Our customers build packing lines, and they keep asking us for a palletizing robot arm they can drop in at the end of a line. We'd make about 300 a year. It picks cartons off a conveyor, stacks them on a pallet, and fetches the next empty pallet itself, so it comes with a gripper for both. Rating is 160 kg at the tool flange, gripper included. Cartons go up to 60 kg and measure 290 to 390 mm across the gripped sides. Pallets are 1,100 mm square and 150 mm high, on roller conveyors 400 mm above the floor, and stacks end 2.2 m above the floor. Some customers will fit their own grippers, so the flange has to be ISO 9409-1-125-6-M10.

It should work anywhere from 1.2 to 2.3 m from its turning axis, with 2.1 m of vertical travel at the flange, and both the body and the gripper need to turn 300 degrees. The load stays level all the way. I want 900 cycles an hour with 20 kg cartons at 1.8 m and a quarter turn between pick and place, and it should come back to a spot within 1 mm.

Floor space is 1.1 by 1.3 m for the foot, bolted down with M20 anchors. Keep the whole thing under 1,300 kg so a small forklift can set it. The halls are dusty with cardboard fluff. Sites give us three-phase 200 V, 4 kW on average, and air at 0.5 MPa. If the current or the air fails, nothing may drop: not the arm, not the carton, not the pallet.

# The design

## What the load asks of the arm

The worst case is 160 kg, or 1.57 kN, at full reach. The gripper is estimated at 88 kg, which leaves 72 kg for a carton. The wrist needs 1.1 m of radial and 2.1 m of vertical travel, and most cycles lift, swing and lower. Four axes are enough if the linkage keeps the flange level.

| Arm | At these limits | Verdict |
|---|---|---|
| Jointed arm, motors at the joints | 160 × 9.81 × 2.3 = 3.6 kN·m at the shoulder from the load alone; levelling needs rods or another drive | loses |
| Mast with sliding boom | 2.1 m of upright guide; the boom's tail swings out behind | loses |
| Pantograph on two short slides | straight moves, one motor each, both in the body | chosen |

## Choosing the magnification

A pantograph of gain n multiplies the reach slide by n and the lift slide by n − 1. With n = 4, the lift slide needs 700 mm. With n = 9 it needs 263 mm, but the payload pulls on it with 8 × 1.57 = 12.6 kN and reach errors grow ninefold. I take n = 6. The slides run 267 and 480 mm, giving 1,602 and 2,400 mm at the wrist. The payload pulls the lift carriage upward with 5 × 1.57 = 7.8 kN and presses on the reach carriage with 9.4 kN, which its guides carry.

## Arms and pivots

The front arm is 1,150 mm between pivots and the forearm 1,450 mm from elbow to wrist.

- **Rear arm:** S355 tube, 140 × 100 × 5. With the arm level, the payload bends it with 7.8 kN × 0.23 m = 1.8 kN·m at the short link's pivot. The fork's two 15 mm cheeks have about 72 cm³ there, net of the bore, which gives 25 MPa from the payload at rest.
- **Forearm:** a box of 5 mm S235, 120 mm wide, deepest at the elbow. There 1.57 kN × 1.45 m = 2.3 kN·m over about 215 cm³ gives 11 MPa. The welds' fatigue in both arms, with the links' weight and acceleration, is still to be worked out.
- **Main pivots:** 40 mm pins in preloaded taper roller bearings behind lip seals. Slack here would appear at the gripper.

A levelling motor at the wrist would add mass and another brake. Two parallelograms joined by a triangle at the elbow do it passively. Their rods have M16 and M12 studs, so one turn changes the length by 2 − 1.75 = 0.25 mm.

## Four drives

| Axis | Need | Available |
|---|---|---|
| Swing | inertia; no gravity load | 9.55 × 184 × 0.8 = 1,406 N·m rated, 4,000 peak, 130°/s |
| Reach | 160 kg at 4 m/s²: 6 × 160 × 4 = 3.8 kN, plus the links | 6.9 kN rated, 390 mm/s |
| Lift | 7.8 kN payload plus the links | 18.7 kN rated, 56 peak, 289 mm/s |
| Wrist | 160 kg as a 1.1 × 0.3 m slab: 17 kg·m² | 82 N·m rated, 247 peak, 222°/s |

The lift has no balancer, so its 4 kW motor always carries the arm. Even with the gripper counted on top of the 160 kg, the estimate is 17.6 kN, still to be tested. The lift screw is 50 × 16, and its thrust bearings are rated 95 kN. It stands 125 mm off the middle because the rear arm leans back there. Roller guides, ribbed uprights and a brace are there for the skew, 17.6 × 0.125 = 2.2 kN·m; the guides' life and the frame's give under it aren't worked out yet.

A motor in line with the lift screw would hang over 200 mm below the cover, so each slide motor stands beside its screw and drives it by a toothed belt.

The swing has a crossed roller bearing, 210 × 380 × 40, for an estimated 6 kN·m of tilt. A hollow 69:1 reducer leaves the axis free for cables. The swing reducer takes 1,600 N·m, and 4,000 at start and stop. The wrist reducer is rated 167 N·m, so its supplier must confirm the 247 N·m peaks.

## Nothing drops

The lift motor's 44 N·m brake holds 44 × 2π / 0.00578 = 48 kN at the slide. If the belt breaks, an 80 N·m brake on the screw holds 80 × 2π / 0.016 = 31 kN. At the gripper, check valves in the actuators' ports trap the air.

## One gripper for cartons and pallets

A 63 mm cylinder pulls the moving jaw with 1,400 N. At a friction of 0.6, two pads slip at 2 × 1,400 × 0.6 / 9.81 = 171 kg. The jaws span 257 to 437 mm. Hooks at both ends meet a pallet's 1,100 mm, and vane actuators fold them along the beams for carton work. Two suction cups hang from the moving jaw. A 50 mm riser keeps the gripper clear of the sloping forearm.

## Pieces at 300 a year

| Pieces | Material | Process and what it asks |
|---|---|---|
| Pedestal and base shells | S235 | laser, bend, weld; open channels that a brake can reach |
| Turntable, uprights, deck | S235 | cut plate and bar, machined; bolted together, so no weld distorts the rail seats |
| Neck | S235 | turned, drilled from both faces |
| Front and rear arms | S355 | sawn tube, laser-cut cheeks; bored after welding |
| Forearm, short link | S235, hubs S355 | laser-cut, welded; hubs bored afterwards |
| Carriages | S235 | cut plate, milled seats |
| Main pins | 42CrMo4 | turned and ground |
| Wrist bracket | A356 | sand cast with draft and one core, then milled |
| Gripper frame | S235 | sawn section and laser-cut plate, welded |
| Jaws, hooks | 5052 and 6061 | laser-cut |
| Body cover | PC | vacuum formed in two halves, with draft and rounded edges |
| Gripper pads | NBR | die cut |

Bought: motors, reducers, screws, guides, bearings, belts, brakes, seals and pneumatics. The cover needs an open slot for the arms, so the slides also rely on the wipers of their screws and guides against fluff.

## Cables through two turning joints

Seven lines rise through a 50 mm tube on the swing axis. A gland grips them at its head, so they twist in a hanging loop in the pedestal. The arm harness follows the levelling rods, with slack at the first pivot, and a loop beyond the wrist lets the gripper turn. Harness and gripper unplug. Every line in the tube can be undone on the turret, so the swing belt can be changed.

## Building it up

1. Pedestal, base, neck, swing bearing.
2. Turntable with its frame, reducer on a ground shim, motors, cable tube.
3. Reach screw, deck, rails and reach carriage.
4. Front arm with short link, then lift carriage with rear arm, then lift screw.
5. Forearm, triangle, rods, wrist, gripper.
6. Belt guards, cover, base panels and pedestal doors. All of them unscrew for service.

## Check against the brief

| Target | Verdict |
|---|---|
| 160 kg at the flange | drive ratings cover it by estimate; load test to do |
| Cartons to 60 kg, 290–390 mm | span met, 257–437 mm; grip to be tested on real board |
| Empty pallets | span met, for pallets whose ends are open under the top deck; the hook toes' upper faces come down to 220 mm above the floor, so conveyors only |
| 1.2–2.3 m radius | travel met, 951–2,553 mm; the lowered gripper, lying along the arm, passes a pedestal corner from 1,190 mm; missed below about 1,300 with hooks open or cup hoses inward, and below about 1,380 with a lowered pallet askew |
| 2.1 m vertical | met: 2,400 mm |
| 400 mm conveyor, 2.2 m stack | met: jaw feet travel from 295 to 2,695 mm, the suction cups 31 mm lower |
| 300° body and gripper | met: 330° each |
| Level load | met by the linkage, once the rods are set |
| 900 cycles/h | to be tested; planned for 1,000 with 25 kg out to 2.0 m; two quarter turns take at least 2 × 90 / 130 = 1.4 of the 4 s, and the swing motor's mean torque must be worked out first |
| Within 1 mm | to be tested; the reach slide must repeat within 1/6 mm, and the swing within 1.5 arc minutes at 2.3 m |
| Foot 1.1 × 1.3 m, M20 | met: 910 × 1,180 mm |
| Under 1,300 kg | 1,110 kg planned, but the pieces as drawn add up to about 1,180; to be weighed; fork pockets or lifting eyes have yet to be drawn |
| 4 kW average | to be tested, once the cycle's mean is reckoned: the motors are rated 8.4 kW in all |
| 200 V, 0.5 MPa air, ISO flange | met: 200 V motors; clamp force reckoned at 0.5 MPa; six M10 on a 125 mm circle, 80 mm pilot |
| Cardboard fluff | to be tested; pivots are sealed and slides have wipers, but the cover is open at the arms |
| Nothing drops | brakes and check valves provided; to be tested |

Only the last of these is a trade-off I accept; the others stay open and must be settled before release:

- The pedestal's corners are bevelled to within 600 mm of the axis, at the cost of one more bend each. Square ones would stand at 679 mm, and a pallet would pass them only from 679 + 550 = 1,229 mm. Past the bevels a pallet square to the arm needs 600 + 550 = 1,150 mm, and the gripper along the arm 600 + 590 = 1,190 mm, or 600 + 700 = 1,300 mm when open hooks or the cups' hoses reach some 700 mm toward the axis. Below that, with the gripper lower than the pedestal's top, the controller must turn it across the arm. A pallet askew points a corner at the axis, 550 × √2 = 778 mm from the wrist's, so below 600 + 778 = 1,378 mm it must be turned, or carried past askew, above the pedestal's top. The brief's 1.2 m has no such limits: the buyer must be asked to agree to them, or the whole pedestal, whose sides now stand 425 and 530 mm from the axis, must come within 1,200 − 778 = 422 mm of it. The outer anchors stand beside the bevels, so that they pull close to the walls.
- At full reach and either end of the lift, the links meet before the buffers do. The controller must creep there, but no buffer catches a runaway. The outer buffers and the limit switch before them have to move inward; the slide has (2,553 − 2,300) / 6 = 42 mm beyond the brief's reach.
- Missed: the swing stop, 4° beyond the range, can't catch the full load at full speed, and a runaway arm could break through it. At 130°/s, or 2.27 rad/s, the payload alone brings 160 × 2.3² × 2.27² / 2 = 2.2 kJ, which a buffer 15 mm high can't take up with less than 2.2 / 0.015 = 147 kN. An absorber with a longer stroke has to be worked out, for the arms and the driving motor as well, and with it the dog and the block that bear its force. The 15° each way beyond the brief's 300° could give it room. The model doesn't have it yet.
- Heavy loads run slower than the full cycle rate.

design.py (build123d, millimetres) builds the pieces and their assembly, and ends with product, the parts list, where each made piece names the folder of its shop programs. Part 1 of 5:

FILE: design.py
import functools
import math

from build123d import *


# ---------------------------------------------------------------- linkage
GAIN = 6                                    # AC = 6 AB and CF = 6 CE, so that F = 6 D - 5 A
FRONT_L, FORE_L = 1150, 1450                # front arm DE, forearm EF
ROOT_L, TAIL_L = FRONT_L / (GAIN - 1), FORE_L / (GAIN - 1)      # AB, CE
A_X, D_Z = 225, 2135                        # the lines on which A and D slide
D_X, A_Z = -35, 2296                        # where the two carriages stand
D_OUT, D_IN = -213, 54                      # 267 of stroke: 1600 at the wrist
A_LOW, A_HIGH = 1885, 2365                  # 480 of stroke: 2400 at the wrist
WRIST_OFFSET, FLANGE_DROP = 150, 150        # wrist axis ahead of F, tool face below F
REAR_CRANK, FRONT_CRANK = (152, 96), (-150, 132)               # the two levelling parallelograms
HALF_TURN = 165                             # swing and wrist, each way

A, D = Vector(A_X, 0, A_Z), Vector(D_X, 0, D_Z)
F = D * GAIN - A * (GAIN - 1)
SPAN = (F - D).length
RISE = math.atan2(F.Z - D.Z, D.X - F.X) + math.acos((FRONT_L**2 + SPAN**2 - FORE_L**2) / (2 * FRONT_L * SPAN))
E = D + Vector(-math.cos(RISE), 0, math.sin(RISE)) * FRONT_L
C = E + (E - F) / (GAIN - 1)
B = D + C - E
WRIST = F + Vector(-WRIST_OFFSET, 0, 0)
TOOL = WRIST + Vector(0, 0, -FLANGE_DROP)
REAR_FOOT, REAR_HEAD = (p + Vector(REAR_CRANK[0], 0, REAR_CRANK[1]) for p in (D, E))
FRONT_HEAD, FRONT_FOOT = (p + Vector(FRONT_CRANK[0], 0, FRONT_CRANK[1]) for p in (E, F))

# ---------------------------------------------------------------- screws
PITCH = {3: 0.5, 4: 0.7, 5: 0.8, 6: 1, 8: 1.25, 10: 1.5, 12: 1.75, 16: 2, 20: 2.5}
TAP_DRILL = {3: 2.5, 4: 3.3, 5: 4.2, 6: 5, 8: 6.8, 10: 8.5, 12: 10.2, 16: 14}
CLEAR = {3: 3.4, 4: 4.5, 5: 5.5, 6: 6.6, 8: 9, 10: 11, 12: 13.5, 16: 17.5, 20: 22}
HEAD = {3: (5.5, 2.5), 4: (7, 3), 5: (8.5, 4), 6: (10, 5), 8: (13, 6), 10: (16, 8), 12: (18, 10), 16: (24, 14), 20: (30, 17)}     # ISO 4762: head, key
COUNTERBORE = {8: 14, 10: 17, 12: 20, 16: 26}                   # each 1 deeper than the head
BUTTON = {5: (9.5, 2.75, 3), 6: (10.5, 3.3, 4), 8: (14, 4.4, 5)}    # ISO 7380: head, height, key
PLATE_WASHER, COVER_WASHER = (10.5, 20, 2), (6.4, 18, 1.6)      # ISO 7089 M10, ISO 7093 M6
TOOTHED_WASHER, LUG_FOOT = (6.4, 11, 0.7), 1                    # DIN 6797 M6, DIN 46234 ring terminal
SUNK_HEAD = 2.24                            # ISO 10642: head over thread
SEAT_GRIP = 0.03                            # a bearing's seat is so much under its outer ring
WELD_PLAY = 0.2                             # of a piece that is set into another and welded


def circle_of(across, count, first=0.0):
    """Evenly spaced points on a bolt circle."""
    return [(across / 2 * math.cos(a), across / 2 * math.sin(a)) for a in (math.radians(first + k * 360 / count) for k in range(count))]


def corners(dx, dy, x=0.0, y=0.0):
    """Four points, dx and dy to each side of x, y."""
    return [(x + i * dx, y + j * dy) for i in (-1, 1) for j in (-1, 1)]


# ---------------------------------------------------------------- pedestal and base
PED_L, PED_W, PED_H = 850, 1060, 1020
PED_PLATE, PED_WALL, PED_BEND = 15, 5, 8
PED_BEVEL = 145                             # keeps the corners within 600 of the swing axis, for the lowered gripper
PED_POST, PED_HEADER = 200, 125             # from the pedestal's side to the door's opening, and the strip over it
PED_RIB_X, PED_RIB = 170, (160, 10)         # two ribs under the top, between the base's bolts
PED_FOOT = 60                               # the foot's rim
ANCHORS = corners(135, (PED_W + PED_FOOT) / 2) + corners(374, 479)              # M20 anchors; the outer four stand beside the bevels
DOOR_T, DOOR_DEPTH, DOOR_RIM, DOOR_W, DOOR_H, DOOR_Z = 2, 30, 35, 640, 820, 45
DOOR_SCREWS = [(y * 342, z) for y in (-1, 1) for z in (60, DOOR_H / 2, DOOR_H - 60)]
BASE_W, BASE_BEVEL, BASE_WALL, BASE_BEND, BASE_H, BASE_FLANGE = 580, 75, 6, 8, 465, 15
BASE_BOLTS = corners(210, 130) + corners(130, 210)              # 8 x M20, inside the base
PLATE_BOLTS = corners(255, 185) + corners(185, 255)             # 8 x M12
CABLE_WELL = 400                            # through the pedestal's top and the base's foot
PANEL, PANEL_T, PANEL_WINDOW, PANEL_Z = 370, 2, 300, 215
PANEL_SCREWS = [(x, z) for x in (-170, 0, 170) for z in (-170, 170)]
SOCKETS = [(-80, 0), (10, 0)]               # power and signal, size 24B housings
SOCKET_CUT, SOCKET_SCREWS, AIR_INLET = (36, 112), (16, 65), (95, 0)
BASE_EARTH, TABLE_EARTH = (0, 240), (-190, 130)                 # M6 earth points
PLATE_Z, PLATE_T = PED_H + BASE_H, 20
NECK_Z, NECK_D, NECK_H = PLATE_Z + PLATE_T, 335, 97
NECK_BOLTS = circle_of(290, 12, 15)
NECK_ROOM, NECK_FLOOR, NECK_SEAT, NECK_HOLE = 196, (20, 44), 210.2, 70
STOP_R, STOP_T, STOP_W, STOP_H, STOP_BUFFER_Z = 225, 40, 26, 114, 92            # the dog meets a buffer 4 degrees beyond the range
DOG_D, DOG_H, DOG_GRIP = 30, 50, 0.04

# ---------------------------------------------------------------- swing: all of it under the cover
RING_BORE, RING_SPLIT, RING_D, RING_H = 210, 297, 380, 40       # crossed roller bearing 210 x 380 x 40
RING_SEAT = RING_D + 0.2                    # the outer ring slips in, and its bolts hold it
INNER_BOLTS, OUTER_BOLTS = circle_of(240, 16, 11.25), circle_of(350, 16, 11.25)
TABLE_T, TABLE_SEAT, TABLE_RELIEF = 29, 8, 310                  # faced from 30 plate; the seat centres the outer ring beyond its R 2.5 corner
TABLE_Z = NECK_Z + NECK_H + RING_H - TABLE_SEAT + TABLE_T       # the turntable's top; the frame's heights count from it
TABLE_FRONT, TABLE_REAR, TABLE_HALF = -312, 525, 245
REDUCER_D, REDUCER_FLANGE, REDUCER_OUT, REDUCER_BORE, REDUCER_RATIO, REDUCER_SHIM = 190, 240, 150, 55, 69, 2
REDUCER_BOLTS, OUTPUT_BOLTS, INPUT_BOLTS = circle_of(215, 12, 15), circle_of(120, 12), circle_of(86, 6)
INPUT_Z, INPUT_PILOT = 28, 70
SWING_MOTOR, SWING_PLATE_Z = (0, -210), 76
SWING_FEET = corners(95, 16, 0, -211)
SEAT_POSTS, SEAT_T = [(-60, 135), (60, 135)], 8
TUBE_D, TUBE_WALL, TUBE_Z = 50, 2.5, (-170, 100)
BUNDLE = dict(zip(("harness", "trunk", "reach", "swing", "lift", "air", "earth"), zip((14, 11, 11, 11, 14, 8, 5), circle_of(27, 6, 30) + [(0, 0)])))      # what rises in the tube: diameter, place
SWING_SWITCHES, LEAD_HOLE, LEAD_RUN = [(-100, 199), (-209, -44), (-209, 44)], 16, 48            # home, and an overtravel switch each way; all sense the stop block

# ---------------------------------------------------------------- frame and slides
RAIL_Y, FRAME_T = 180, 40
RAIL_W, RAIL_H, RAIL_STEP, GUIDE_H, SHOULDER_H = 34, 29, 80, 48, 4              # size 35 guide; each right rail lies against a shoulder
BLOCK_W, BALL_BLOCK, ROLLER_BLOCK, BLOCK_BOLTS = 70, 110, 124, corners(25, 25)
UPRIGHT_X, UPRIGHT_FRONT, UPRIGHT_KNEE, UPRIGHT_TOP, UPRIGHT_H = 265, 135, 430, 205, 822
UPRIGHT_FEET, UPRIGHT_DOWELS = (152, 200, 248), (176, 224)
RELIEF_X, RELIEF_Z, RELIEF_DEPTH, RELIEF_R = 212, (312, 417), 10, 16            # in each upright, for the reach carriage
LIFT_RAIL, LIFT_RAIL_Z = 810, 6
DECK_Y, DECK_Z, BEAM_W, BEAM_H, BEAM_BOLTS, REACH_RAIL, REACH_RAIL_X = 132, 325, 45, 60, (-11, 11), 560, -358
RIB_X, UPRIGHT_RIB_T, RIB_BOLTS, RIB_EYES = 175, 20, (30, 80, 172, 280, 445, 550), [(40, 130), (40, 215)]
BRACE_Y, BRACE_T, BRACE_X, BRACE_H = 230, 20, (192, 510), 320                   # ties the lift screw's support to the right upright
BRACE_BOLTS, BRACE_FEET = [(215, z) for z in (65, 115, 245, 295)], (215, 300, 370, 430, 490)
CAP_T, CAP_X, CAP_Y, CAP_BOLTS = 30, (212, 358), (135, 185), [(227, 171), (252, 171)]
FRONT_X, FRONT_T, FRONT_HALF, FRONT_FEET, FRONT_DOWELS = -280, 20, 155, (-135, -45, 45, 135), (-90, 90)     # the front plate's inner face
TIE_T, TIE_BOLTS, TIE_SOCKET, TIE_AIR = 20, (55, 85, 205), (-136, 150), (-100, 150)             # the cross plate between the uprights
LIFT_BALLS = dict(d=50, lead=16, journal=40, end=30, shoulder=120, top=797, key=18, nut=(75, 128), flange=(110, 85), circle=93)
REACH_BALLS = dict(d=40, lead=12, journal=30, end=25, shoulder=35, top=450, key=15.5, nut=(70, 80), flange=(108, 82), circle=88)
LIFT_SCREW, LIFT_MOTOR = (414, 125), (440, -89)                 # off the middle, where the rear arm leans back
REACH_SCREW_Z, REACH_MOTOR_Z, NUT_FLANGE, KEY_W = 285, 138, 18, 8
SUPPORT_D, SUPPORT_BOLTS = 75, circle_of(95, 4, 45)             # fixed support, size 30
THRUST_D, THRUST_PILOT, THRUST_Z, THRUST_BOLTS = 146, 100, (-10, 70), circle_of(124, 6)         # fixed support with three 40 x 90 bearings
BRAKE_H, BRAKE_BOLTS, BRAKE_KEY = 56, circle_of(128, 3, 30), (12, 23)
BELT_PITCH, BELT_W, BELT_T, PITCH_LINE, PULLEY_W, PULLEY_DROP = 8, 30, 2.5, 0.7, 34, 33
MOTOR_TEETH, LIFT_TEETH, REACH_TEETH, SWING_MOTOR_TEETH, SWING_TEETH = 26, 72, 40, 30, 80
MOTOR_PLATE_T, MOTOR_PLATE_HALF, SWING_PLATE_T, MOTOR_PLATE_BOLTS = 15, 127, 12, (108, 55)
JACK, JACK_T, JACK_BOLTS = (430, -234), 20, (-18, 18)           # its screw draws the lift belt tight, and keeps it so
CARRIAGE_T, CARRIAGE_HALF, PAD_CUT, REACH_T, PIVOT_H = 25, 215, 1, 24, 75       # the lift carriage's pads are milled; the reach carriage is faced from 25 plate
REACH_BLOCKS, REACH_HALF, WING_X = (-58, 58), 112, (-10, 36)
LIFT_BLOCKS, LIFT_PLATE = (24, -136), (-187, 75)
BRACKET_X, BRACKET_T, BRACKET_HALF, BRACKET_BOLTS = 22, 40, 95, [(x, y) for x in (9, 31) for y in (-56, -18, 18, 56)]
HOUSING_Z, HOUSING_HALF, HOUSING_FOOT, HOUSING_BOLTS = (-58, 40), 70, 35, corners(58, 20, 0, -23)           # the lift nut's housing
LUG_Y, LUG_T, CRANK_BOLTS = 37, 20, (14, 42, 70, 98)
D_BLOCK_Y, D_BLOCK_T, D_BLOCK_FOOT, D_BLOCK_BORE, D_BLOCK_BOLTS, D_BLOCK_DOWELS = 88, 40, 30, 60, (-100, 100), (-64, 64)
# Beyond each end of a working stroke lie its switch, then the run-out in which the drive brakes, then the buffers.
OVERRUN, RUN_OUT, LOW_RUN_OUT = 1, 25, 15                       # at the lift's low end the load itself brakes the carriage
BUFFER, HIGH_BUFFER, SWING_BUFFER, BUFFER_Y = (32, 20), (40, 20), (40, 15), 74
LOW_BUFFERS, HIGH_BUFFERS = ([(x, s * y) for s in (-1, 1)] for x, y in ((331, RAIL_Y), (334, 165)))
SWITCH_BOLTS, SWITCH_EYE, SWITCH_X, SWITCH_Z, DOG_Z, DOG_HALF = (-6, 6), 12, 248, 305, -75, 18              # a switch senses so far from its screws
CLAMP_BORE, CLAMP_EYE, CLAMP_AT = 22.4, (25, 17), (228, 215)    # the eye from the screw; it holds the harness on the left upright
BOARD, BOARD_AT, BOARD_LIFT, BOARD_HOLES = (120, 66, 1.6), (0, 208), 20, corners(54, 27)
BOARD_R, TRUNK_PLUG, ENCODER_PLUGS, SWITCH_PLUGS = 3, (29, -24), [(x, 0) for x in (-34, 0, 34)], [(x, 22) for x in range(-42, 43, 14)]
CELL_AT, CELL_PEGS = (-19, -18), [(23.2, -6), (-23.2, 6)]       # the AA cell's holder

# servo motors: flange, its thickness, bolt circle, screw, spigot, shaft, shaft length, key, body length
LIFT_SERVO = dict(square=176, flange=18, circle=200, screw=12, spigot=114.3, shaft=35, out=79, key=(10, 20.5), length=260)
REACH_SERVO = dict(LIFT_SERVO, length=188)
SWING_SERVO = dict(square=130, flange=14, circle=145, screw=8, spigot=110, shaft=22, out=55, key=(6, 13.5), length=191)
WRIST_SERVO = dict(square=60, flange=8, circle=70, screw=5, spigot=50, shaft=14, out=30, key=(5, 9), length=119)

# ---------------------------------------------------------------- arms
ARM_W, ARM_H, ARM_WALL, ARM_R = 140, 100, 5, 10
CHEEK_T, CHEEK_R, CHEEK_L, FRONT_ROOT_L, REAR_ROOT_L = 15, 58, 335, 290, 600
FRONT_TUBE, REAR_TUBE = (200, FRONT_L - 255), (410, FRONT_L + ROOT_L - 255)
FORE_W, FORE_T, FORE_TAIL_R, FORE_NOSE_R, FORE_HUMP, FORE_BEND = 120, 5, 60, 52, (270, 175), 40
PIN_D, PIN_PLAY, HUB_D, HUB_L = 40, 0.02, 90, 136
TAPER_D, TAPER_W, CONE_LAND, HUB_BORE = 68, 19, 46, 60          # 32008 bearings; what bears on a cone's small face stays inside its cage
SEAL_W, SLEEVE_D, SLEEVE_L, FORK_PLAY = 8, 50, 13, 0.1          # 50 x 68 x 8 seals; a filled hub enters its fork with this play
SHOULDER_SHIM = 1.5                         # DIN 988 40 x 50, stacked to the measured gap: they preload pin D's bearings in the pivot blocks
FORK = ARM_W / 2 + CHEEK_T                  # a cheek's outer face
TAPER_Z = (ARM_W - FORK_PLAY) / 2 - SLEEVE_L - TAPER_W
CAP_D, SMALL_CAP_D, CAP_H, CAP_SPIGOT = 70, CONE_LAND, 8, 4
LINK_T, LINK_Y, LINK_R, LINK_WAIST = 12, 28, 57, 100            # the waist clears the reach carriage and the rear arm
ROD_Y, ROD_D, ROD_WALL, EYE_T, EYE_R, EYE_L, EYE_GAP = -110, 25, 6, 25, 33, 115, 36
STUD_IN, STUD_THREAD = 24, 35               # a rod stud's length in the eye and in the tube, and its threads' length
ROD_PIN, ROD_BEARING, CRANK_Y, CRANK_T = 20, (47, 18), -130, 15                 # 4204 bearings
TAPER_SEAT, EYE_SEAT, EYE_SHOULDER = TAPER_D - SEAT_GRIP, ROD_BEARING[0] - SEAT_GRIP, 42
CIRCLIP_T, EYE_GROOVE = 1.75, (49.5, 1.85)  # DIN 472 for a 47 bore; it holds the bearing against the eye's shoulder
BALL_W = 15                                 # 6008 bearings in the triangle
CLIP_T, CLIP_H, STAY_H, GROMMET = 4, 36, 75, 32
REAR_CLIPS, FRONT_CLIPS = [(450, CLIP_H), (770, STAY_H)], [(x, CLIP_H) for x in (330, 780, 1225)]      # along each rod, and the harness's height over it

# ---------------------------------------------------------------- wrist
WRIST_R, WRIST_LOW, WRIST_TOP, WRIST_FLOOR, WRIST_BACK, WRIST_BOSS = 95, -75, 72, -55, -80, 48
CUP_R, CUP_X, CUP_BACK, EAR_GAP, EAR_PAD, EAR_STEP, DRAFT = 66, -163, -94, 67, 90, 102, 1.5
EAR = [(-180.5, 40, 0), (-20, 20, 10), (*FRONT_CRANK, 28)]     # carries the levelling rod's pin
RIM_BACK, FORK_BACK, SPOT_FACE, WASHER_SINK = -85, -52, 54, 34
SIDE_SCREW, SIDE_SEAT = (-140, 2 - WRIST_R, -35), 18            # on a spot face; it takes a hose clamp where a hand needs one
LID_T, LID_SCREWS, LID_GLANDS = 2, [(-218, -52), (-218, 52), (-110, 79)], [(-195, -30), (-195, 22)]
WRIST_RATIO, WRIST_PILOT = 81, 100
WRIST_BOLTS, WRIST_OUT_BOLTS = circle_of(140, 6, 90), circle_of(58, 6)
WRIST_STOP, WRIST_DOG, WRIST_DOG_H = WRIST_BOLTS[0], (0, -72), 18               # they meet 3.5 degrees beyond the range
TOOL_D, TOOL_H, TOOL_PILOT, DOWEL, TOOL_BOLTS, TOOL_DOWEL = 160, 31, 80, 10, circle_of(125, 6, 30), circle_of(125, 1)     # ISO 9409-1-125-6-M10
RISER_D, RISER_H, RISER_BORE = 150, 50, 73  # keeps the hand clear of the forearm

# ---------------------------------------------------------------- hand; heights count from the riser's foot
HAND_HALF, HAND_Y, HAND_BEAM, HAND_WALL, HAND_PLATE_T, CROSS_T, HAND_END_T, CYLINDER_PLATE_T = 545, 155, (40, 80), 3, 12, 10, 8, 15
HAND_Z = -HAND_PLATE_T - HAND_BEAM[1] / 2   # the middle of the beams: guide rods and cylinder
GUIDE_X, GUIDE_Y, GUIDE_D, BUSHING_D = (-475, 170), 85, 25, 40                  # a key passes between the rods to the hand's screws
JAW_X, JAW_T, JAW_TOP, JAW_LOW, FIXED_JAW_T, PAD_T, PAD_H, PAD_R = -212, 10, -105, -490, 15, 5, 300, 10
JAW_OPEN, JAW_SHUT, JAW_BACK_LOW = 80, 100, -205
JAW_BOLTS, BUSHING_BOLTS = corners(75, 35, 0, -165), corners(18, 18)
CYLINDER_BORE, CYLINDER_W, CYLINDER_BOSS, CYLINDER_BOLTS = 63, 75, 45, corners(28.25, 28.25)    # ISO 15552
RIB_T, RIB_DEPTH, SHELVES, CUP_SHELF_Z, CUPS = 6, 110, (-270, -340), -410, [(-160, -115), (-160, 115)]
PALLET, HOOK_X, HOOK_Z, HOOK_Y, HOOK_T, HOOK_SHAFT = 1100, 505, -135, 160, 12, 20
HOOK_DROP, HOOK_TOE, HOOK_PAD, HOOK_OPEN, HOOK_STOWED = 430, 70, 8, 12, -100    # to the toe's top; degrees out to let a pallet go, and in to lie along the beams
ACTUATOR_HALF, ACTUATOR_X, ACTUATOR_Z, ACTUATOR_HUB = 95, (-72, HAND_HALF - HOOK_X), (-78, 40), 97
ACTUATOR_BOLTS, ACTUATOR_PORTS, PORT_D = corners(80, 42, 0, -19), [(20, -55), (20, 55)], 13.16      # G 1/4 ports
VALVE_X, VALVE_PLATE, VALVE_BOX, VALVE_T = -332, (276, 6), (236, 270, 45), 1.5
VALVE_SCREWS, VALVES, VALVE_BOLTS = corners(129, 85), range(-80, 81, 40), (-15, 45)
VALVE_ENDS, VALVE_H, HAND_SOCKET, HAND_AIR = (-45, 85), 28, (-88, -20), (-88, 20)
HOSE_D, HOSE_HOLES = 26, ((-1, -50), (1, 50), (-1, 50), (1, -50))               # in the valve cover's two ends

# ---------------------------------------------------------------- cover
COVER_HALF, COVER_FRONT, COVER_REAR, COVER_LOW, COVER_TOP = 315, -382, 587, 1580, 2546
COVER_SHEET, COVER_WALL, COVER_R, COVER_DRAFT, COVER_GAP = 5, 3, 35, 2, 0.5
WAIST, SKIRT_IN = (1778, 2035), 60
NOSE = ((-145, COVER_HALF), (-375, 208))    # the sides close in toward the front
ROOF = ((COVER_FRONT, 2032), (-90, 2330), (228, COVER_TOP), (COVER_REAR - 22, COVER_TOP), (COVER_REAR, WAIST[1]))
BEVEL_Y, BEVEL_KNEE = 175, (222, 2365)
GROOVES, GROOVE_W, GROOVE_DEPTH = (1805, 1870, 1935, 2000), 56, 7
SLOT_HALF, SLOT_FRONT, SLOT_REAR = 135, 2015, 2200
VENTS, VENT_X, VENT_H, REAR_VENT, VENT_RAKE, VENT_FLOOR = (1662, 1701, 1740), (-47, 178), 16, 530, 0.3, 215
VENT_SLOTS = [(*VENT_X, z) for z in VENTS] + [(REAR_VENT + (z - VENTS[0]) * VENT_RAKE, COVER_REAR + VENT_H, z) for z in VENTS]         # from, to, height
COVER_POST, POST_HALF, POST_FEET = 488, 24, (-13, 13)           # on the left, across from the brace
COVER_SCREWS = [(-120, 1967), (222, 1837), (222, 2230), (COVER_POST, 1837)]
COVER_HOLE, COVER_SLEEVE = 12, (6.4, 9, COVER_WALL)             # each screw clamps a steel sleeve, round which the shell can grow with the heat
GUARD_T, GUARD_POST = 1.5, 56               # belt guards
LIFT_GUARD, LIFT_GUARD_SCREWS = ((316, 512), (-150, 224)), corners(84, 173, 414, 37)
REACH_GUARD, REACH_GUARD_SCREWS = ((-85, 85), (80, 357)), corners(68, 52, 0, 152)
SWING_GUARD, SWING_GUARD_SCREWS, GUARD_SPACER = ((-120, 165), (-22, 70)), [(x, -TABLE_T / 2) for x in (-50, 140)], (6.4, 12, 10)
STANDOFF_D, STANDOFF_FEET = 18, (DECK_Y + BEAM_W / 2, RAIL_Y + FRAME_T / 2, BRACE_Y + BRACE_T / 2)
DECK_STANDOFF, LONG_STANDOFF, SHORT_STANDOFF = (COVER_HALF - COVER_WALL - y for y in STANDOFF_FEET)

# ---------------------------------------------------------------- turned rings: outside, bore, length
TRIANGLE_HUB = CRANK_T - CRANK_Y - FORK - SLEEVE_L
SLEEVE, TRIANGLE_SPACER = (SLEEVE_D, PIN_D + 0.1, SLEEVE_L, 1.5, 1), (SLEEVE_D, PIN_D + 0.1, TRIANGLE_HUB - 2 * BALL_W, 0.5, 1)
ROD_SPACER = (28, ROD_PIN + 0.1, ROD_Y - CRANK_Y - ROD_BEARING[1] / 2)
END_WASHER, HOOK_WASHER, POST, BOARD_SPACER = (32, CLEAR[8], 4), (35, CLEAR[6], 3), (22, CLEAR[10], SWING_PLATE_Z), (8, CLEAR[4], BOARD_LIFT, 0.3)
BRACE_SPACER, HOOK_SPACER = (32, CLEAR[12], BRACE_Y - BRACE_T / 2 - RAIL_Y - FRAME_T / 2), (35, 29, HOOK_Y - ACTUATOR_HUB, 0.3)
STOP_SLEEVE, PULLEY_WASHER = (14, CLEAR[8], 15), (40, CLEAR[8], 6)

X, Y, Z = Vector(1, 0, 0), Vector(0, 1, 0), Vector(0, 0, 1)
FROM_BASE = (Align.CENTER, Align.CENTER, Align.MIN)


# ================================================================ sketches and features
def at(x=0.0, y=0.0, z=0.0, way=Z, across=None):
    """A place whose z points along way."""
    return Plane((x, y, z), x_dir=across or (Y if abs(Vector(way).X) > 0.9 else X), z_dir=way).location


def on_face(points, z, way=Z):
    """Places at these points of a level face."""
    return [at(x, y, z, way) for x, y in points]


def outline(points):
    """A polygon; a third number rounds that corner."""
    with BuildSketch() as sketch:
        Polygon(*[p[:2] for p in points], align=None)
        for x, y, radius in (p for p in points if len(p) == 3):
            fillet(sketch.vertices().sort_by_distance((x, y, 0))[0], radius)
    face = sketch.face()
    return face if face.normal_at().Z > 0 else -face


def tangents(circles):
    """The lines that touch circles (x, y, r), taken anticlockwise, each with the next."""
    lines = []
    for (x0, y0, r0), (x1, y1, r1) in zip(circles, circles[1:] + circles[:1]):
        out = math.atan2(y1 - y0, x1 - x0) - math.acos((r0 - r1) / math.hypot(x1 - x0, y1 - y0))
        lines.append([(x + r * math.cos(out), y + r * math.sin(out)) for x, y, r in ((x0, y0, r0), (x1, y1, r1))])
    return lines


def wrapped(circles):
    """The outline of a band laid round circles (x, y, r)."""
    lines = tangents(circles)
    with BuildLine() as band:
        for (start, end), (onward, _), circle in zip(lines, lines[1:] + lines[:1], circles[1:] + circles[:1]):
            Line(start, end)
            if circle[2]:
                TangentArc(end, onward, tangent=Vector(end) - Vector(start))
    return Face(band.wire())


def section(points):
    """Half the section of a round piece about Z, from (radius, z); a third number chamfers that corner."""
    out = []
    for before, here, after in zip(points[-1:] + points, points, points[1:] + points[:1]):
        corner = Vector(here[:2])
        out += [corner + (Vector(p[:2]) - corner).normalized() * here[2] for p in (before, after)] if len(here) == 3 else [corner]
    return Plane.XZ * outline([(p.X, p.Y) for p in out])


def folded(points, thickness, radius):
    """The edge of a bent strip whose one face runs through points; the metal lies to the left. radius: inside, one or one a bend."""
    path = [Vector(p) for p in points]
    ways = [(b - a).normalized() for a, b in zip(path, path[1:])]
    lefts = [Z.cross(w) for w in ways]
    radii = radius if isinstance(radius, list) else [radius] * len(ways)
    near, far = [path[0]], [path[0] + lefts[0] * thickness]
    for k, corner in enumerate(path[1:-1]):
        inward = ways[k].cross(ways[k + 1]).Z > 0
        mitre = corner + (lefts[k] + lefts[k + 1]) * (thickness / (1 + lefts[k].dot(lefts[k + 1])))
        near.append((corner.X, corner.Y, radii[k] + thickness * inward))
        far.append((mitre.X, mitre.Y, radii[k] + thickness * (not inward)))
    ends = [p if isinstance(p, tuple) else (p.X, p.Y) for p in (*near, path[-1], path[-1] + lefts[-1] * thickness, *far[::-1])]
    return outline(ends)


def octagon(width, bevel, length=None):
    """A bevelled square, or with a length along x a rectangle."""
    x, y = (length or width) / 2, width / 2
    return [(x, bevel - y), (x, y - bevel), (x - bevel, y), (bevel - x, y), (-x, y - bevel), (-x, bevel - y), (bevel - x, -y), (x - bevel, -y)]


def both_sides(points):
    """An outline that is symmetric about x = 0, from its right half."""
    return points + [(-p[0], *p[1:]) for p in points[::-1]]


def holes(diameter, points):
    """Through holes in a plate."""
    with Locations(*points):
        Hole(diameter / 2)


def recess(diameter, depth, places):
    """Flat-bottomed holes; each place's z points out of the metal."""
    with Locations(*places):
        Cylinder(diameter / 2, depth, align=(Align.CENTER, Align.CENTER, Align.MAX), mode=Mode.SUBTRACT)


@functools.cache
def tap_shape(size, depth):
    core, drilled = TAP_DRILL[size] / 2, depth + 3 * PITCH[size]
    return Solid.revolve(section([(0, 0), (size / 2, 0), (size / 2, -depth), (core, -depth), (core, -drilled), (0, -drilled - core * math.tan(math.radians(31)))]), 360, Axis.Z)


def tapped(size, depth, places):
    """Blind tapped holes, drilled three pitches deeper than the thread."""
    add([place * tap_shape(size, depth) for place in places], mode=Mode.SUBTRACT)


def counterbored(size, thickness, places):
    """Holes through so much metal for cap screws whose heads lie under the face."""
    recess(CLEAR[size], thickness, places)
    recess(COUNTERBORE[size], size + 1, places)


def lead_in(diameter, places, size=0.5):
    """A chamfer at the mouth of a bore."""
    with Locations(*places):
        Cone(diameter / 2 - size, diameter / 2 + size, 2 * size, align=(Align.CENTER, Align.CENTER, Align.MAX), mode=Mode.SUBTRACT)


def rod(diameter, z0, z1, points=((0, 0),), mode=Mode.ADD):
    with Locations(*[(x, y, min(z0, z1)) for x, y in points]):
        Cylinder(diameter / 2, abs(z1 - z0), align=FROM_BASE, mode=mode)


def block(xs, ys, zs, mode=Mode.ADD):
    with Locations((sum(xs) / 2, sum(ys) / 2, sum(zs) / 2)):
        Box(*(abs(b - a) for a, b in (xs, ys, zs)), mode=mode)


def rectangle(length, width, radius, x=0.0, y=0.0):
    return Pos(x, y) * outline([(i * length / 2, j * width / 2, radius) for i, j in ((1, -1), (1, 1), (-1, 1), (-1, -1))])


def slot(x, y, travel, width, angle=0):
    return Pos(x, y) * Rot(0, 0, angle) * wrapped([(-travel / 2, 0, width / 2), (travel / 2, 0, width / 2)])


def hexagon(flats, z=0.0):
    return Pos(0, 0, z) * outline(circle_of(flats / math.cos(math.pi / 6), 6))


# ================================================================ pedestal and base
def make_pedestal_foot():
    with BuildPart() as part:
        extrude(rectangle(PED_L + PED_FOOT, PED_W + 2 * PED_FOOT, 20), PED_PLATE)
        extrude(rectangle(PED_L - 2 * PED_FOOT, PED_W - 2 * PED_FOOT, PED_BEVEL), PED_PLATE, mode=Mode.SUBTRACT)
        holes(CLEAR[20], ANCHORS)
    return part.part


def make_pedestal_shell():
    x, y, plan = PED_L / 2, PED_W / 2, octagon(PED_W, PED_BEVEL, PED_L)
    with BuildPart() as part:
        extrude(folded([(-x, PED_POST - y), *plan[5:], plan[0], (x, PED_POST - y)], PED_WALL, PED_BEND), PED_H - 2 * PED_PLATE)
        recess(5, PED_WALL, [at(s * x, u, DOOR_Z - PED_PLATE + z, X * s) for s in (-1, 1) for u, z in DOOR_SCREWS if u < 0])
    return part.part


def make_pedestal_header():
    with BuildPart() as part:
        Box(PED_W - 2 * PED_POST, PED_HEADER, PED_WALL, align=FROM_BASE)
    return part.part


def make_pedestal_rib():
    (high, thick), half = PED_RIB, PED_W / 2 - PED_WALL
    with BuildPart() as part:
        extrude(outline(both_sides([(half, 0), (half, -high / 2), (half / 2, -high)])), thick / 2, both=True)
    return part.part


def make_pedestal_top():
    with BuildPart() as part:
        extrude(outline([(*p, PED_BEND + PED_WALL) for p in octagon(PED_W, PED_BEVEL, PED_L)]), PED_PLATE)
        holes(CABLE_WELL, [(0, 0)])
        holes(CLEAR[20], BASE_BOLTS)
    return part.part


def make_pedestal_door():
    half, rim = DOOR_W / 2, DOOR_W / 2 + DOOR_RIM
    with BuildPart() as part:
        extrude(folded([(-rim, 0), (-half, 0), (-half, -DOOR_DEPTH), (half, -DOOR_DEPTH), (half, 0), (rim, 0)], DOOR_T, DOOR_T), DOOR_H)
        recess(CLEAR[6], DOOR_T, [at(x, DOOR_T, z, Y) for x, z in DOOR_SCREWS])
    return part.part


def make_base_foot():
    with BuildPart() as part:
        extrude(outline([(*p, 15) for p in octagon(BASE_W + 16, BASE_BEVEL + 5)]), BASE_FLANGE)
        holes(CABLE_WELL, [(0, 0)])
        holes(CLEAR[20], BASE_BOLTS)
        holes(6, [BASE_EARTH])
    return part.part


def make_base_shell():
    half = BASE_W / 2
    with BuildPart() as part:
        extrude(folded([(-half, 0), *octagon(BASE_W, BASE_BEVEL)[5:], (half, BASE_BEVEL - half), (half, 0)], BASE_WALL, BASE_BEND), BASE_H - 2 * BASE_FLANGE)
        extrude(at(0, -half, PANEL_Z, Y) * rectangle(PANEL_WINDOW, PANEL_WINDOW, 20), BASE_WALL, mode=Mode.SUBTRACT)
        recess(6, BASE_WALL, [at(x, -half, PANEL_Z + z, -Y) for x, z in PANEL_SCREWS])
    return part.part


def make_base_top():
    with BuildPart() as part:
        extrude(outline([(*p, BASE_BEND + BASE_WALL) for p in octagon(BASE_W, BASE_BEVEL)]), BASE_FLANGE)
        extrude(outline([(*p, 30) for p in octagon(BASE_W - 110, 70)]), BASE_FLANGE, mode=Mode.SUBTRACT)
        holes(12, PLATE_BOLTS)
    return part.part


def make_base_panel():
    with BuildPart() as part:
        extrude(rectangle(PANEL, PANEL, 8), PANEL_T)
        holes(CLEAR[6], PANEL_SCREWS)
    return part.part


def make_socket_panel():                    # on the far side
    with BuildPart() as part:
        extrude(rectangle(PANEL, PANEL, 8), 2 * PANEL_T)
        holes(CLEAR[6], PANEL_SCREWS)
        for x, y in SOCKETS:
            extrude(rectangle(*SOCKET_CUT, 3, x, y), 2 * PANEL_T, mode=Mode.SUBTRACT)
            holes(4, corners(*SOCKET_SCREWS, x, y))
        holes(CLEAR[16], [AIR_INLET])
    return part.part


def make_base_plate():
    with BuildPart() as part:
        extrude(outline([(*p, BASE_BEND + BASE_WALL) for p in octagon(BASE_W, BASE_BEVEL)]), PLATE_T)
        holes(NECK_SEAT, [(0, 0)])
        lead_in(NECK_SEAT, [at(z=PLATE_T)])
        holes(CLEAR[12], PLATE_BOLTS)
        holes(CLEAR[12], NECK_BOLTS)
    return part.part


def make_stop_block():
    """Stands across the dog's path, with a buffer on each side."""
    with BuildPart() as part:
        extrude(outline(both_sides([(60, 0), (60, 10), (STOP_W / 2, 62, 20), (STOP_W / 2, STOP_H)])), STOP_T / 2, both=True)
        recess(8, STOP_W, [at(STOP_W / 2, STOP_BUFFER_Z, 0, X)])
    return part.part


def make_neck():
    pilot, room, low, high = RING_BORE / 2 - 0.02, NECK_ROOM / 2, *NECK_FLOOR
    with BuildPart() as part:
        revolve(section([(NECK_HOLE / 2, low), (room, low), (room, -5), (pilot, -5, 0.5), (pilot, 0), (NECK_D / 2, 0, 1), (NECK_D / 2, NECK_H - 9, 2), (142, NECK_H - 9), (142, NECK_H, 1),
                         (pilot, NECK_H), (pilot, NECK_H + 8, 1), (room, NECK_H + 8), (room, high), (NECK_HOLE / 2, high)]), Axis.Z)
        tapped(12, 23, on_face(NECK_BOLTS, 0, -Z) + on_face(INNER_BOLTS, NECK_H))
        holes(CLEAR[12], OUTPUT_BOLTS)
    return part.part


def make_reducer_shim():
    """Ground to the gap that is measured under the reducer. The output has no pilot and is tightened last, so the swing bearing alone sets the axis."""
    with BuildPart() as part:
        rod(REDUCER_OUT, 0, REDUCER_SHIM)
        holes(NECK_HOLE, [(0, 0)])
        holes(CLEAR[12], OUTPUT_BOLTS)
    return part.part


# ================================================================ turntable and frame: machined plates, bolted and dowelled
LIFT_PLATE_BOLTS = corners(*MOTOR_PLATE_BOLTS[::-1], *LIFT_MOTOR)
REACH_PLATE_BOLTS = corners(*MOTOR_PLATE_BOLTS, 0, REACH_MOTOR_Z)
LIFT_PLATE_X = UPRIGHT_X + GUIDE_H          # the lift carriage's pads
REACH_PLATE_Z = DECK_Z + GUIDE_H            # the reach carriage's underside
BEAM_SEAT, BEAM_ENDS = DECK_Z - BEAM_H, (FRONT_X - FRONT_T / 2, UPRIGHT_FRONT + TIE_T / 2)      # where a deck beam lies on the front and cross plates
BEAM_SHOULDER = (BEAM_ENDS[0] + 15, BEAM_ENDS[1] - 15)
INNER_BUFFER = (RAIL_Y + RELIEF_DEPTH / 2, REACH_PLATE_Z + REACH_T / 2)         # y and height, on the uprights' front edges
REACH_SWITCHES = [D_OUT + BRACKET_X - OVERRUN, D_IN + BRACKET_X + BRACKET_T + OVERRUN]
LIFT_SWITCHES = [z + DOG_Z + s * (DOG_HALF + OVERRUN) - SWITCH_EYE - TABLE_Z for z, s in ((A_LOW, -1), (A_HIGH, 1))]
UPRIGHT_SCREWS, UPRIGHT_PINS = ([(x, s * RAIL_Y) for s in (-1, 1) for x in row] for row in (UPRIGHT_FEET, UPRIGHT_DOWELS))
FRONT_SCREWS, FRONT_PINS = ([(BEAM_ENDS[0], y) for y in row] for row in (FRONT_FEET, FRONT_DOWELS))
FOOT_SCREWS = FRONT_SCREWS + [(x, BRACE_Y) for x in BRACE_FEET] + [(COVER_POST + x, -BRACE_Y) for x in POST_FEET]
JACK_SCREWS = [(JACK[0] + x, JACK[1]) for x in JACK_BOLTS]
DOWEL_IN = 15                               # a frame dowel's length in each plate
DIAMOND_GRIP, DIAMOND_D, DIAMOND = 0.025, 9.97, (6.5, 4)        # the second dowel of each pair is a diamond pin: its r6 shank's grip, its head, the half diagonals of its flats


def shifted(points, x, y):
    return [(u + x, v + y) for u, v in points]


def rail_holes(length):
    return range((length % RAIL_STEP + RAIL_STEP) // 2, length, RAIL_STEP)


def make_turntable():
    with BuildPart() as part:
        extrude(outline([(TABLE_REAR, -TABLE_HALF, 15), (TABLE_REAR, TABLE_HALF, 15), (-150, TABLE_HALF, 40), (TABLE_FRONT, 170, 10), (TABLE_FRONT, -170, 10), (-150, -TABLE_HALF, 40)]), -TABLE_T)
        recess(RING_SEAT, TABLE_SEAT, [at(z=-TABLE_T, way=-Z)])
        recess(TABLE_RELIEF, TABLE_SEAT + 2, [at(z=-TABLE_T, way=-Z)])
        lead_in(RING_SEAT, [at(z=-TABLE_T, way=-Z)])
        holes(REDUCER_D, [(0, 0)])
        holes(THRUST_PILOT, [LIFT_SCREW])
        holes(90, [LIFT_MOTOR])
        holes(DOG_D, [(-STOP_R, 0)])
        holes(LEAD_HOLE, shifted(SWING_SWITCHES, -LEAD_RUN, 0))
        holes(CLEAR[12], OUTER_BOLTS)
        holes(10, REDUCER_BOLTS + SWING_FEET + SEAT_POSTS + LIFT_PLATE_BOLTS + shifted(THRUST_BOLTS, *LIFT_SCREW))
        holes(8, LOW_BUFFERS + JACK_SCREWS)
        recess(DOWEL, DOWEL_IN + 3, on_face(UPRIGHT_PINS + FRONT_PINS, 0))
        counterbored(16, TABLE_T, on_face(UPRIGHT_SCREWS, -TABLE_T, -Z))
        counterbored(10, TABLE_T, on_face(FOOT_SCREWS, -TABLE_T, -Z))
        tapped(4, 11, on_face(shifted(BOARD_HOLES, *BOARD_AT), 0))
        tapped(8, 13, on_face(LIFT_GUARD_SCREWS, -TABLE_T, -Z))
        tapped(6, 16, [at(x, -TABLE_HALF, z, -Y) for x, z in SWING_GUARD_SCREWS])
        tapped(6, 13, on_face([TABLE_EARTH], 0))
        tapped(4, 11, on_face([(x, y + v) for x, y in SWING_SWITCHES for v in SWITCH_BOLTS], -TABLE_T, -Z))
    return part.part


def make_swing_dog():
    """Pressed through the turntable, down to its head."""
    seat, shank, low = (DOG_D + DOG_GRIP) / 2, DOG_D / 2 - 0.25, -TABLE_T - DOG_H
    with BuildPart() as part:
        revolve(section([(0, low), (shank, low, 1), (shank, -TABLE_T), (seat, 1 - TABLE_T), (seat, 0), (17.5, 0), (17.5, 4, 1), (0, 4)]), Axis.Z)
    return part.part


def relief_outline():
    low, high = RELIEF_Z
    return outline([(UPRIGHT_FRONT - 20, low), (RELIEF_X, low, RELIEF_R), (RELIEF_X, high, RELIEF_R), (UPRIGHT_FRONT - 20, high)])


def make_upright(side):
    """side: -1 left, 1 right. It lies in x and height; the left one carries the lift's limit switches and a cable clamp, the right one the brace."""
    outer, way = FRAME_T / 2 * -side, Z * -side
    with BuildPart() as part:
        extrude(outline([(UPRIGHT_FRONT, 0), (UPRIGHT_X, 0), (UPRIGHT_X, UPRIGHT_H), (UPRIGHT_TOP, UPRIGHT_H), (UPRIGHT_FRONT, UPRIGHT_KNEE)]), FRAME_T / 2, both=True)
        extrude(Pos(0, 0, -outer) * relief_outline(), RELIEF_DEPTH, dir=way, mode=Mode.SUBTRACT)
        if side > 0:
            block((UPRIGHT_X, UPRIGHT_X + SHOULDER_H), (0, UPRIGHT_H), (outer, -RAIL_W / 2))
        tapped(8, 16, [at(UPRIGHT_X, LIFT_RAIL_Z + z, 0, X) for z in rail_holes(LIFT_RAIL)])
        tapped(16, 32, [at(x, 0, 0, -Y) for x in UPRIGHT_FEET])
        recess(DOWEL, DOWEL_IN + 3, [at(x, 0, 0, -Y) for x in UPRIGHT_DOWELS])
        tapped(12, 26, [at(x, UPRIGHT_H, side * (RAIL_Y - y), Y) for x, y in CAP_BOLTS])
        tapped(8, 14, [at(UPRIGHT_FRONT, INNER_BUFFER[1], side * (RAIL_Y - INNER_BUFFER[0]), -X)])
        counterbored(10, FRAME_T, on_face([(RIB_X, z) for z in RIB_BOLTS], -outer, -way))
        holes(CLEAR[10], [(BEAM_ENDS[1], z) for z in TIE_BOLTS])
        tapped(8, 14, on_face([(x, z - TABLE_Z) for x, z in COVER_SCREWS[1:3]], outer, way))
        if side > 0:
            tapped(12, 24, on_face(BRACE_BOLTS, outer, way))
        else:
            tapped(4, 10, on_face([(SWITCH_X + x, z) for z in LIFT_SWITCHES for x in SWITCH_BOLTS], outer, way))
            tapped(6, 14, [at(*CLAMP_AT, -outer, -way)])
    return part.part


def make_upright_rib():
    """Stiffens an upright against the lift screw's off-centre pull; x counts from the upright's outer face. The lift's cables pass its eyes."""
    with BuildPart() as part:
        extrude(outline([(0, 2), (43, 2, 5), (80, 110, 20), (80, 400, 20), (30, 580, 10), (0, 580)]), UPRIGHT_RIB_T / 2, both=True)
        holes(GROMMET, RIB_EYES)
        tapped(10, 20, [at(0, z, 0, -X) for z in RIB_BOLTS])
    return part.part


def make_brace():
    (front, rear), (standoff, post) = BRACE_X, [(x, z - TABLE_Z) for x, z in COVER_SCREWS[1::2]]
    with BuildPart() as part:
        extrude(outline([(front, 0), (rear, 0), (rear, 195, 20), (245, BRACE_H, 15), (front, BRACE_H, 10)]), BRACE_T / 2, both=True)
        extrude(outline([(262, 48, 20), (462, 48, 20), (462, 165, 20), (262, 260, 20)]), BRACE_T, both=True, mode=Mode.SUBTRACT)
        holes(CLEAR[12], BRACE_BOLTS)
        holes(STANDOFF_D + 4, [standoff])
        holes(8, [post])
        tapped(10, 21, [at(x, 0, 0, -Y) for x in BRACE_FEET])
    return part.part


def make_deck_beam(side):
    """The bed of a reach rail; the left one carries the reach's limit switches on its inner face."""
    outer, way = BEAM_W / 2 * -side, Z * -side
    with BuildPart() as part:
        block((REACH_RAIL_X, REACH_RAIL_X + REACH_RAIL), (BEAM_SEAT, DECK_Z), (-BEAM_W / 2, BEAM_W / 2))
        if side > 0:
            block(BEAM_SHOULDER, (DECK_Z, DECK_Z + SHOULDER_H), (outer, -RAIL_W / 2))
        tapped(8, 16, [at(REACH_RAIL_X + x, DECK_Z, 0, Y) for x in rail_holes(REACH_RAIL)])
        counterbored(10, BEAM_H, [at(x, DECK_Z, z, Y) for x in BEAM_ENDS for z in BEAM_BOLTS])
        tapped(8, 14, [at(COVER_SCREWS[0][0], COVER_SCREWS[0][1] - TABLE_Z, outer, way)])
        if side < 0:
            tapped(4, 10, on_face([(x + u, SWITCH_Z) for x in REACH_SWITCHES for u in SWITCH_BOLTS], -outer, -way))
    return part.part


def beam_seats(middle):
    """The holes for both deck beams' screws, in a plate that lies in y and height."""
    tapped(10, 20, [at(s * DECK_Y + y, BEAM_SEAT, middle, Y) for s in (-1, 1) for y in BEAM_BOLTS])


FRONT_HUMP = 92


def make_front_plate():
    with BuildPart() as part:
        extrude(outline(both_sides([(FRONT_HALF, 0), (FRONT_HALF, BEAM_SEAT), (FRONT_HUMP, BEAM_SEAT, 12), (FRONT_HUMP, REACH_GUARD[1][1], 8)])), -FRONT_T)
        holes(SUPPORT_D, [(0, REACH_SCREW_Z)])
        holes(100, [(0, REACH_MOTOR_Z)])
        holes(10, shifted(SUPPORT_BOLTS, 0, REACH_SCREW_Z) + REACH_PLATE_BOLTS)
        holes(CLEAR[8], [(s * BUFFER_Y, REACH_SCREW_Z) for s in (-1, 1)])
        holes(8, REACH_GUARD_SCREWS)
        tapped(10, 21, [at(y, 0, -FRONT_T / 2, -Y) for y in FRONT_FEET])
        recess(DOWEL, DOWEL_IN + 3, [at(y, 0, -FRONT_T / 2, -Y) for y in FRONT_DOWELS])
        beam_seats(-FRONT_T / 2)
    return part.part


TIE_HALF, TIE_ARCH, TIE_NOTCH, TIE_TOOLING = RAIL_Y - FRAME_T / 2, (112, 40), (BRACKET_HALF + 5, 185), corners(72, 38, 0, 110)


def make_cross_plate():
    """Ties the uprights, carries the deck beams' rear ends, and holds the arm harness's socket and air coupling. The rear arm dips into its notch."""
    (arch, arch_z), (notch, notch_z) = TIE_ARCH, TIE_NOTCH
    half = [(arch, arch_z, 20), (arch, 0), (TIE_HALF, 0), (TIE_HALF, BEAM_SEAT), (notch, BEAM_SEAT), (notch, notch_z, 12)]
    with BuildPart() as part:
        extrude(outline(both_sides(half)), TIE_T)
        extrude(rectangle(110, 60, 25, 0, 112), TIE_T, mode=Mode.SUBTRACT)
        holes(20, [TIE_SOCKET])             # M20 x 1.5
        holes(16, [TIE_AIR])
        holes(CLEAR[6], TIE_TOOLING)
        tapped(10, 19, [at(s * TIE_HALF, z, TIE_T / 2, X * s) for s in (-1, 1) for z in TIE_BOLTS])
        beam_seats(TIE_T / 2)
    return part.part


def make_upright_cap():
    """With the head plate it stops the lift carriage, which the load pulls upward."""
    (front, rear), (inner, outer) = CAP_X, CAP_Y
    with BuildPart() as part:
        extrude(outline([(x, -y, 8) for x, y in ((front, inner), (rear - 60, inner), (rear, inner + 12), (rear, outer), (front, outer))]), CAP_T)
        counterbored(12, CAP_T, on_face([(x, -y) for x, y in CAP_BOLTS], CAP_T))
        holes(8, HIGH_BUFFERS[:1])
    return part.part


def make_head_plate():
    with BuildPart() as part:
        add(mirror(make_upright_cap(), Plane.XZ, mode=Mode.PRIVATE))
    return part.part


def make_cover_post():
    height = COVER_SCREWS[3][1] - TABLE_Z
    with BuildPart() as part:
        extrude(wrapped([(-POST_HALF, 0, 0), (POST_HALF, 0, 0), (0, height, 14)]), BRACE_T / 2, both=True)
        holes(8, [(0, height)])
        tapped(10, 21, [at(x, 0, 0, -Y) for x in POST_FEET])
    return part.part


def make_jack_block():
    with BuildPart() as part:
        Box(56, JACK_T, JACK_T, align=FROM_BASE)
        holes(CLEAR[8], [(x, 0) for x in JACK_BOLTS])
        recess(CLEAR[8], JACK_T, [at(0, -JACK_T / 2, MOTOR_PLATE_T / 2, -Y)])
    return part.part

def make_standoff(length):
    """Holds the cover or a guard off the frame: an M8 stud in its foot, an M6 screw in its head."""
    with BuildPart() as part:
        revolve(section([(0, 0), (STANDOFF_D / 2, 0, 0.5), (STANDOFF_D / 2, length, 0.5), (0, length)]), Axis.Z)
        tapped(8, 18, [at(way=-Z)])
        tapped(6, 14, [at(z=length)])
    return part.part


BUFFER_POST = D_OUT - RUN_OUT + BRACKET_X - FRONT_X - BUFFER[1]


def make_buffer_post():
    with BuildPart() as part:
        revolve(section([(0, 0), (BUFFER[0] / 2, 0, 0.5), (BUFFER[0] / 2, BUFFER_POST, 0.5), (0, BUFFER_POST)]), Axis.Z)
        tapped(8, 18, [at(way=-Z)])
        tapped(8, 14, [at(z=BUFFER_POST)])
    return part.part


def make_ring(outside, bore, length, edge=0.5, mouth=0):
    """Sleeves, spacers and posts; edge and mouth: the chamfers outside and in the bore."""
    ends = [(bore / 2, z, mouth) if mouth else (bore / 2, z) for z in (0, length)]
    with BuildPart() as part:
        revolve(section([ends[0], (outside / 2, 0, edge), (outside / 2, length, edge), ends[1]]), Axis.Z)
    return part.part


def make_pulley_washer():
    outside, bore, thick = PULLEY_WASHER
    sunk = 4 * SUNK_HEAD
    with BuildPart() as part:
        revolve(section([(bore / 2, 0), (outside / 2, 0, 0.5), (outside / 2, thick, 0.5), (sunk, thick), (bore / 2, thick - sunk + bore / 2)]), Axis.Z)
    return part.part


def motor_bolts(servo):
    return circle_of(servo["circle"], 4, 45)


def make_motor_plate(slot_angle):
    """Carries a slide's motor; its slots tension the belt. The lift's, whose slots lie along it, is drawn by the jack screw."""
    with BuildPart() as part:
        extrude(rectangle(2 * MOTOR_PLATE_HALF, LIFT_SERVO["square"], 10), MOTOR_PLATE_T)
        holes(LIFT_SERVO["spigot"], [(0, 0)])
        lead_in(LIFT_SERVO["spigot"], [at(z=MOTOR_PLATE_T)])
        holes(LIFT_SERVO["screw"], motor_bolts(LIFT_SERVO))
        extrude([slot(x, y, 8, 12, slot_angle) for x, y in corners(*MOTOR_PLATE_BOLTS)], MOTOR_PLATE_T, mode=Mode.SUBTRACT)
        if not slot_angle:
            tapped(8, 22, [at(-MOTOR_PLATE_HALF, LIFT_MOTOR[0] - JACK[0], MOTOR_PLATE_T / 2, -X)])
    return part.part


def make_swing_plate():
    with BuildPart() as part:
        extrude(rectangle(230, 140, 10), SWING_PLATE_T)
        holes(SWING_SERVO["spigot"], [(0, 0)])
        lead_in(SWING_SERVO["spigot"], [at(z=SWING_PLATE_T)])
        holes(SWING_SERVO["screw"], motor_bolts(SWING_SERVO))
        extrude([slot(x, y - SWING_MOTOR[1], 6, 12, 90) for x, y in SWING_FEET], SWING_PLATE_T, mode=Mode.SUBTRACT)
    return part.part


def make_seat_plate():
    with BuildPart() as part:
        extrude(wrapped([(0, 0, 42), (*SEAT_POSTS[1], 18), (*SEAT_POSTS[0], 18)]), SEAT_T)
        holes(TUBE_D + WELD_PLAY, [(0, 0)])
        holes(CLEAR[10], SEAT_POSTS)
    return part.part


def make_cable_tube():
    with BuildPart() as part:
        rod(TUBE_D, *TUBE_Z)
        holes(TUBE_D - 2 * TUBE_WALL, [(0, 0)])
    return part.part


# ================================================================ carriages
REACH_BOLTS = [p for x in REACH_BLOCKS for s in (-1, 1) for p in shifted(BLOCK_BOLTS, x, s * DECK_Y)]
LIFT_BOLTS = [p for z in LIFT_BLOCKS for s in (-1, 1) for p in shifted(BLOCK_BOLTS, s * RAIL_Y, z)]
D_BLOCK_SCREWS, D_BLOCK_PINS = ([(x, s * (D_BLOCK_Y + D_BLOCK_T / 2)) for x in row for s in (-1, 1)] for row in (D_BLOCK_BOLTS, D_BLOCK_DOWELS))
CRANK_SCREWS = [(x, CRANK_Y - CRANK_T / 2) for x in CRANK_BOLTS]
NOTCH = FORK + 12                           # the rear arm's fork passes here
PAD_Y = RAIL_Y - BLOCK_W / 2 - 2            # the lift carriage is milled from here outward, for its blocks
HOUSING_SEAT, LIFT_GRIP = CARRIAGE_T - 2 * PAD_CUT, 14          # and across its back, for the nut's housing; the metal under a block screw's head


def nut_bolts(balls):
    """DIN 69051-5."""
    return [p for k, p in enumerate(circle_of(balls["circle"], 8)) if k % 4 != 2]


def make_reach_carriage():
    """Its wings meet the inner buffers; its front corners are cut back for the cover."""
    x, y, (front, rear), wing, notch = REACH_HALF, DECK_Y + BLOCK_W / 2, WING_X, RAIL_Y + FRAME_T / 2, D_BLOCK_Y - 1
    half = [(-62, notch, 10), (-x, notch, 5), (-x, D_BLOCK_Y + D_BLOCK_T, 3), (14 - x, SLOT_HALF, 5), (14 - x, y, 8), (front, y, 10), (front, wing, 5), (rear, wing, 3), (rear, y, 3), (x, y, 5), (x, notch, 5), (75, notch, 10)]
    with BuildPart() as part:
        extrude(outline(half + [(u, -v, r) for u, v, r in half[::-1]]), REACH_T)
        counterbored(8, REACH_T, on_face(REACH_BOLTS, REACH_T) + on_face(CRANK_SCREWS, 0, -Z))
        holes(CLEAR[8], shifted(BRACKET_BOLTS, BRACKET_X, 0))
        holes(12, D_BLOCK_SCREWS)
        holes(DOWEL, D_BLOCK_PINS)
    return part.part


def make_nut_bracket():
    """Hangs under the reach carriage; it meets the outer buffers and trips the limit switches."""
    with BuildPart() as part:
        extrude(outline(both_sides([(60, -47, 10), (BRACKET_HALF, -20, 10), (BRACKET_HALF, REACH_PLATE_Z - REACH_SCREW_Z)])), BRACKET_T)
        holes(REACH_BALLS["nut"][0], [(0, 0)])
        tapped(10, 22, on_face(nut_bolts(REACH_BALLS), 0, -Z))
        tapped(8, 19, [at(y, REACH_PLATE_Z - REACH_SCREW_Z, x, Y) for x, y in BRACKET_BOLTS])
    return part.part


def make_pivot_block():
    """Holds one taper roller bearing of pin D."""
    foot = D_BLOCK_FOOT - PIVOT_H
    with BuildPart() as part:
        extrude(outline(both_sides([(REACH_HALF, -PIVOT_H), (REACH_HALF, foot), (50, foot, 8), (50, 50, 49)])), D_BLOCK_T)
        holes(D_BLOCK_BORE, [(0, 0)])
        recess(TAPER_SEAT, D_REACH - D_BLOCK_Y, [at(way=-Z)])
        lead_in(TAPER_SEAT, [at(way=-Z)])
        recess(CLEAR[12], D_BLOCK_FOOT, [at(x, foot, D_BLOCK_T / 2, Y) for x in D_BLOCK_BOLTS])
        recess(DOWEL, D_BLOCK_FOOT, [at(x, foot, D_BLOCK_T / 2, Y) for x in D_BLOCK_DOWELS])
    return part.part


def make_rod_bracket():
    with BuildPart() as part:
        extrude(wrapped([(0, -PIVOT_H, 0), (REACH_HALF, -PIVOT_H, 0), (*REAR_CRANK, 28), (60, 20, 15)]), CRANK_T)
        holes(ROD_PIN, [REAR_CRANK])
        tapped(8, 18, [at(x, -PIVOT_H, CRANK_T / 2, -Y) for x in CRANK_BOLTS])
    return part.part


def make_lift_carriage():
    """z = 0 on the pads, which are milled after the lugs are welded on."""
    low, high = LIFT_PLATE
    with BuildPart() as part:
        extrude(Pos(0, 0, -PAD_CUT) * outline(both_sides([(CARRIAGE_HALF, low, 5), (CARRIAGE_HALF, high, 5), (NOTCH, high, 5), (NOTCH, 10, 12)])), CARRIAGE_T, dir=Z)
        for s in (-1, 1):
            block((s * PAD_Y, s * CARRIAGE_HALF), LIFT_PLATE, (-PAD_CUT, 0), Mode.SUBTRACT)
        block((-CARRIAGE_HALF, CARRIAGE_HALF), (HOUSING_Z[0], high), (HOUSING_SEAT, CARRIAGE_T), Mode.SUBTRACT)
        for z, top in zip(LIFT_BLOCKS, (HOUSING_SEAT, CARRIAGE_T - PAD_CUT)):
            places = on_face([p for s in (-1, 1) for p in shifted(BLOCK_BOLTS, s * RAIL_Y, z)], top)
            recess(CLEAR[8], top, places)
            recess(COUNTERBORE[8], top - LIFT_GRIP, places)
        holes(12, shifted(HOUSING_BOLTS, LIFT_SCREW[1], 0))
        tapped(5, 10, [at(-CARRIAGE_HALF, DOG_Z + z, HOUSING_SEAT / 2, -X) for z in (-10, 10)])
    return part.part
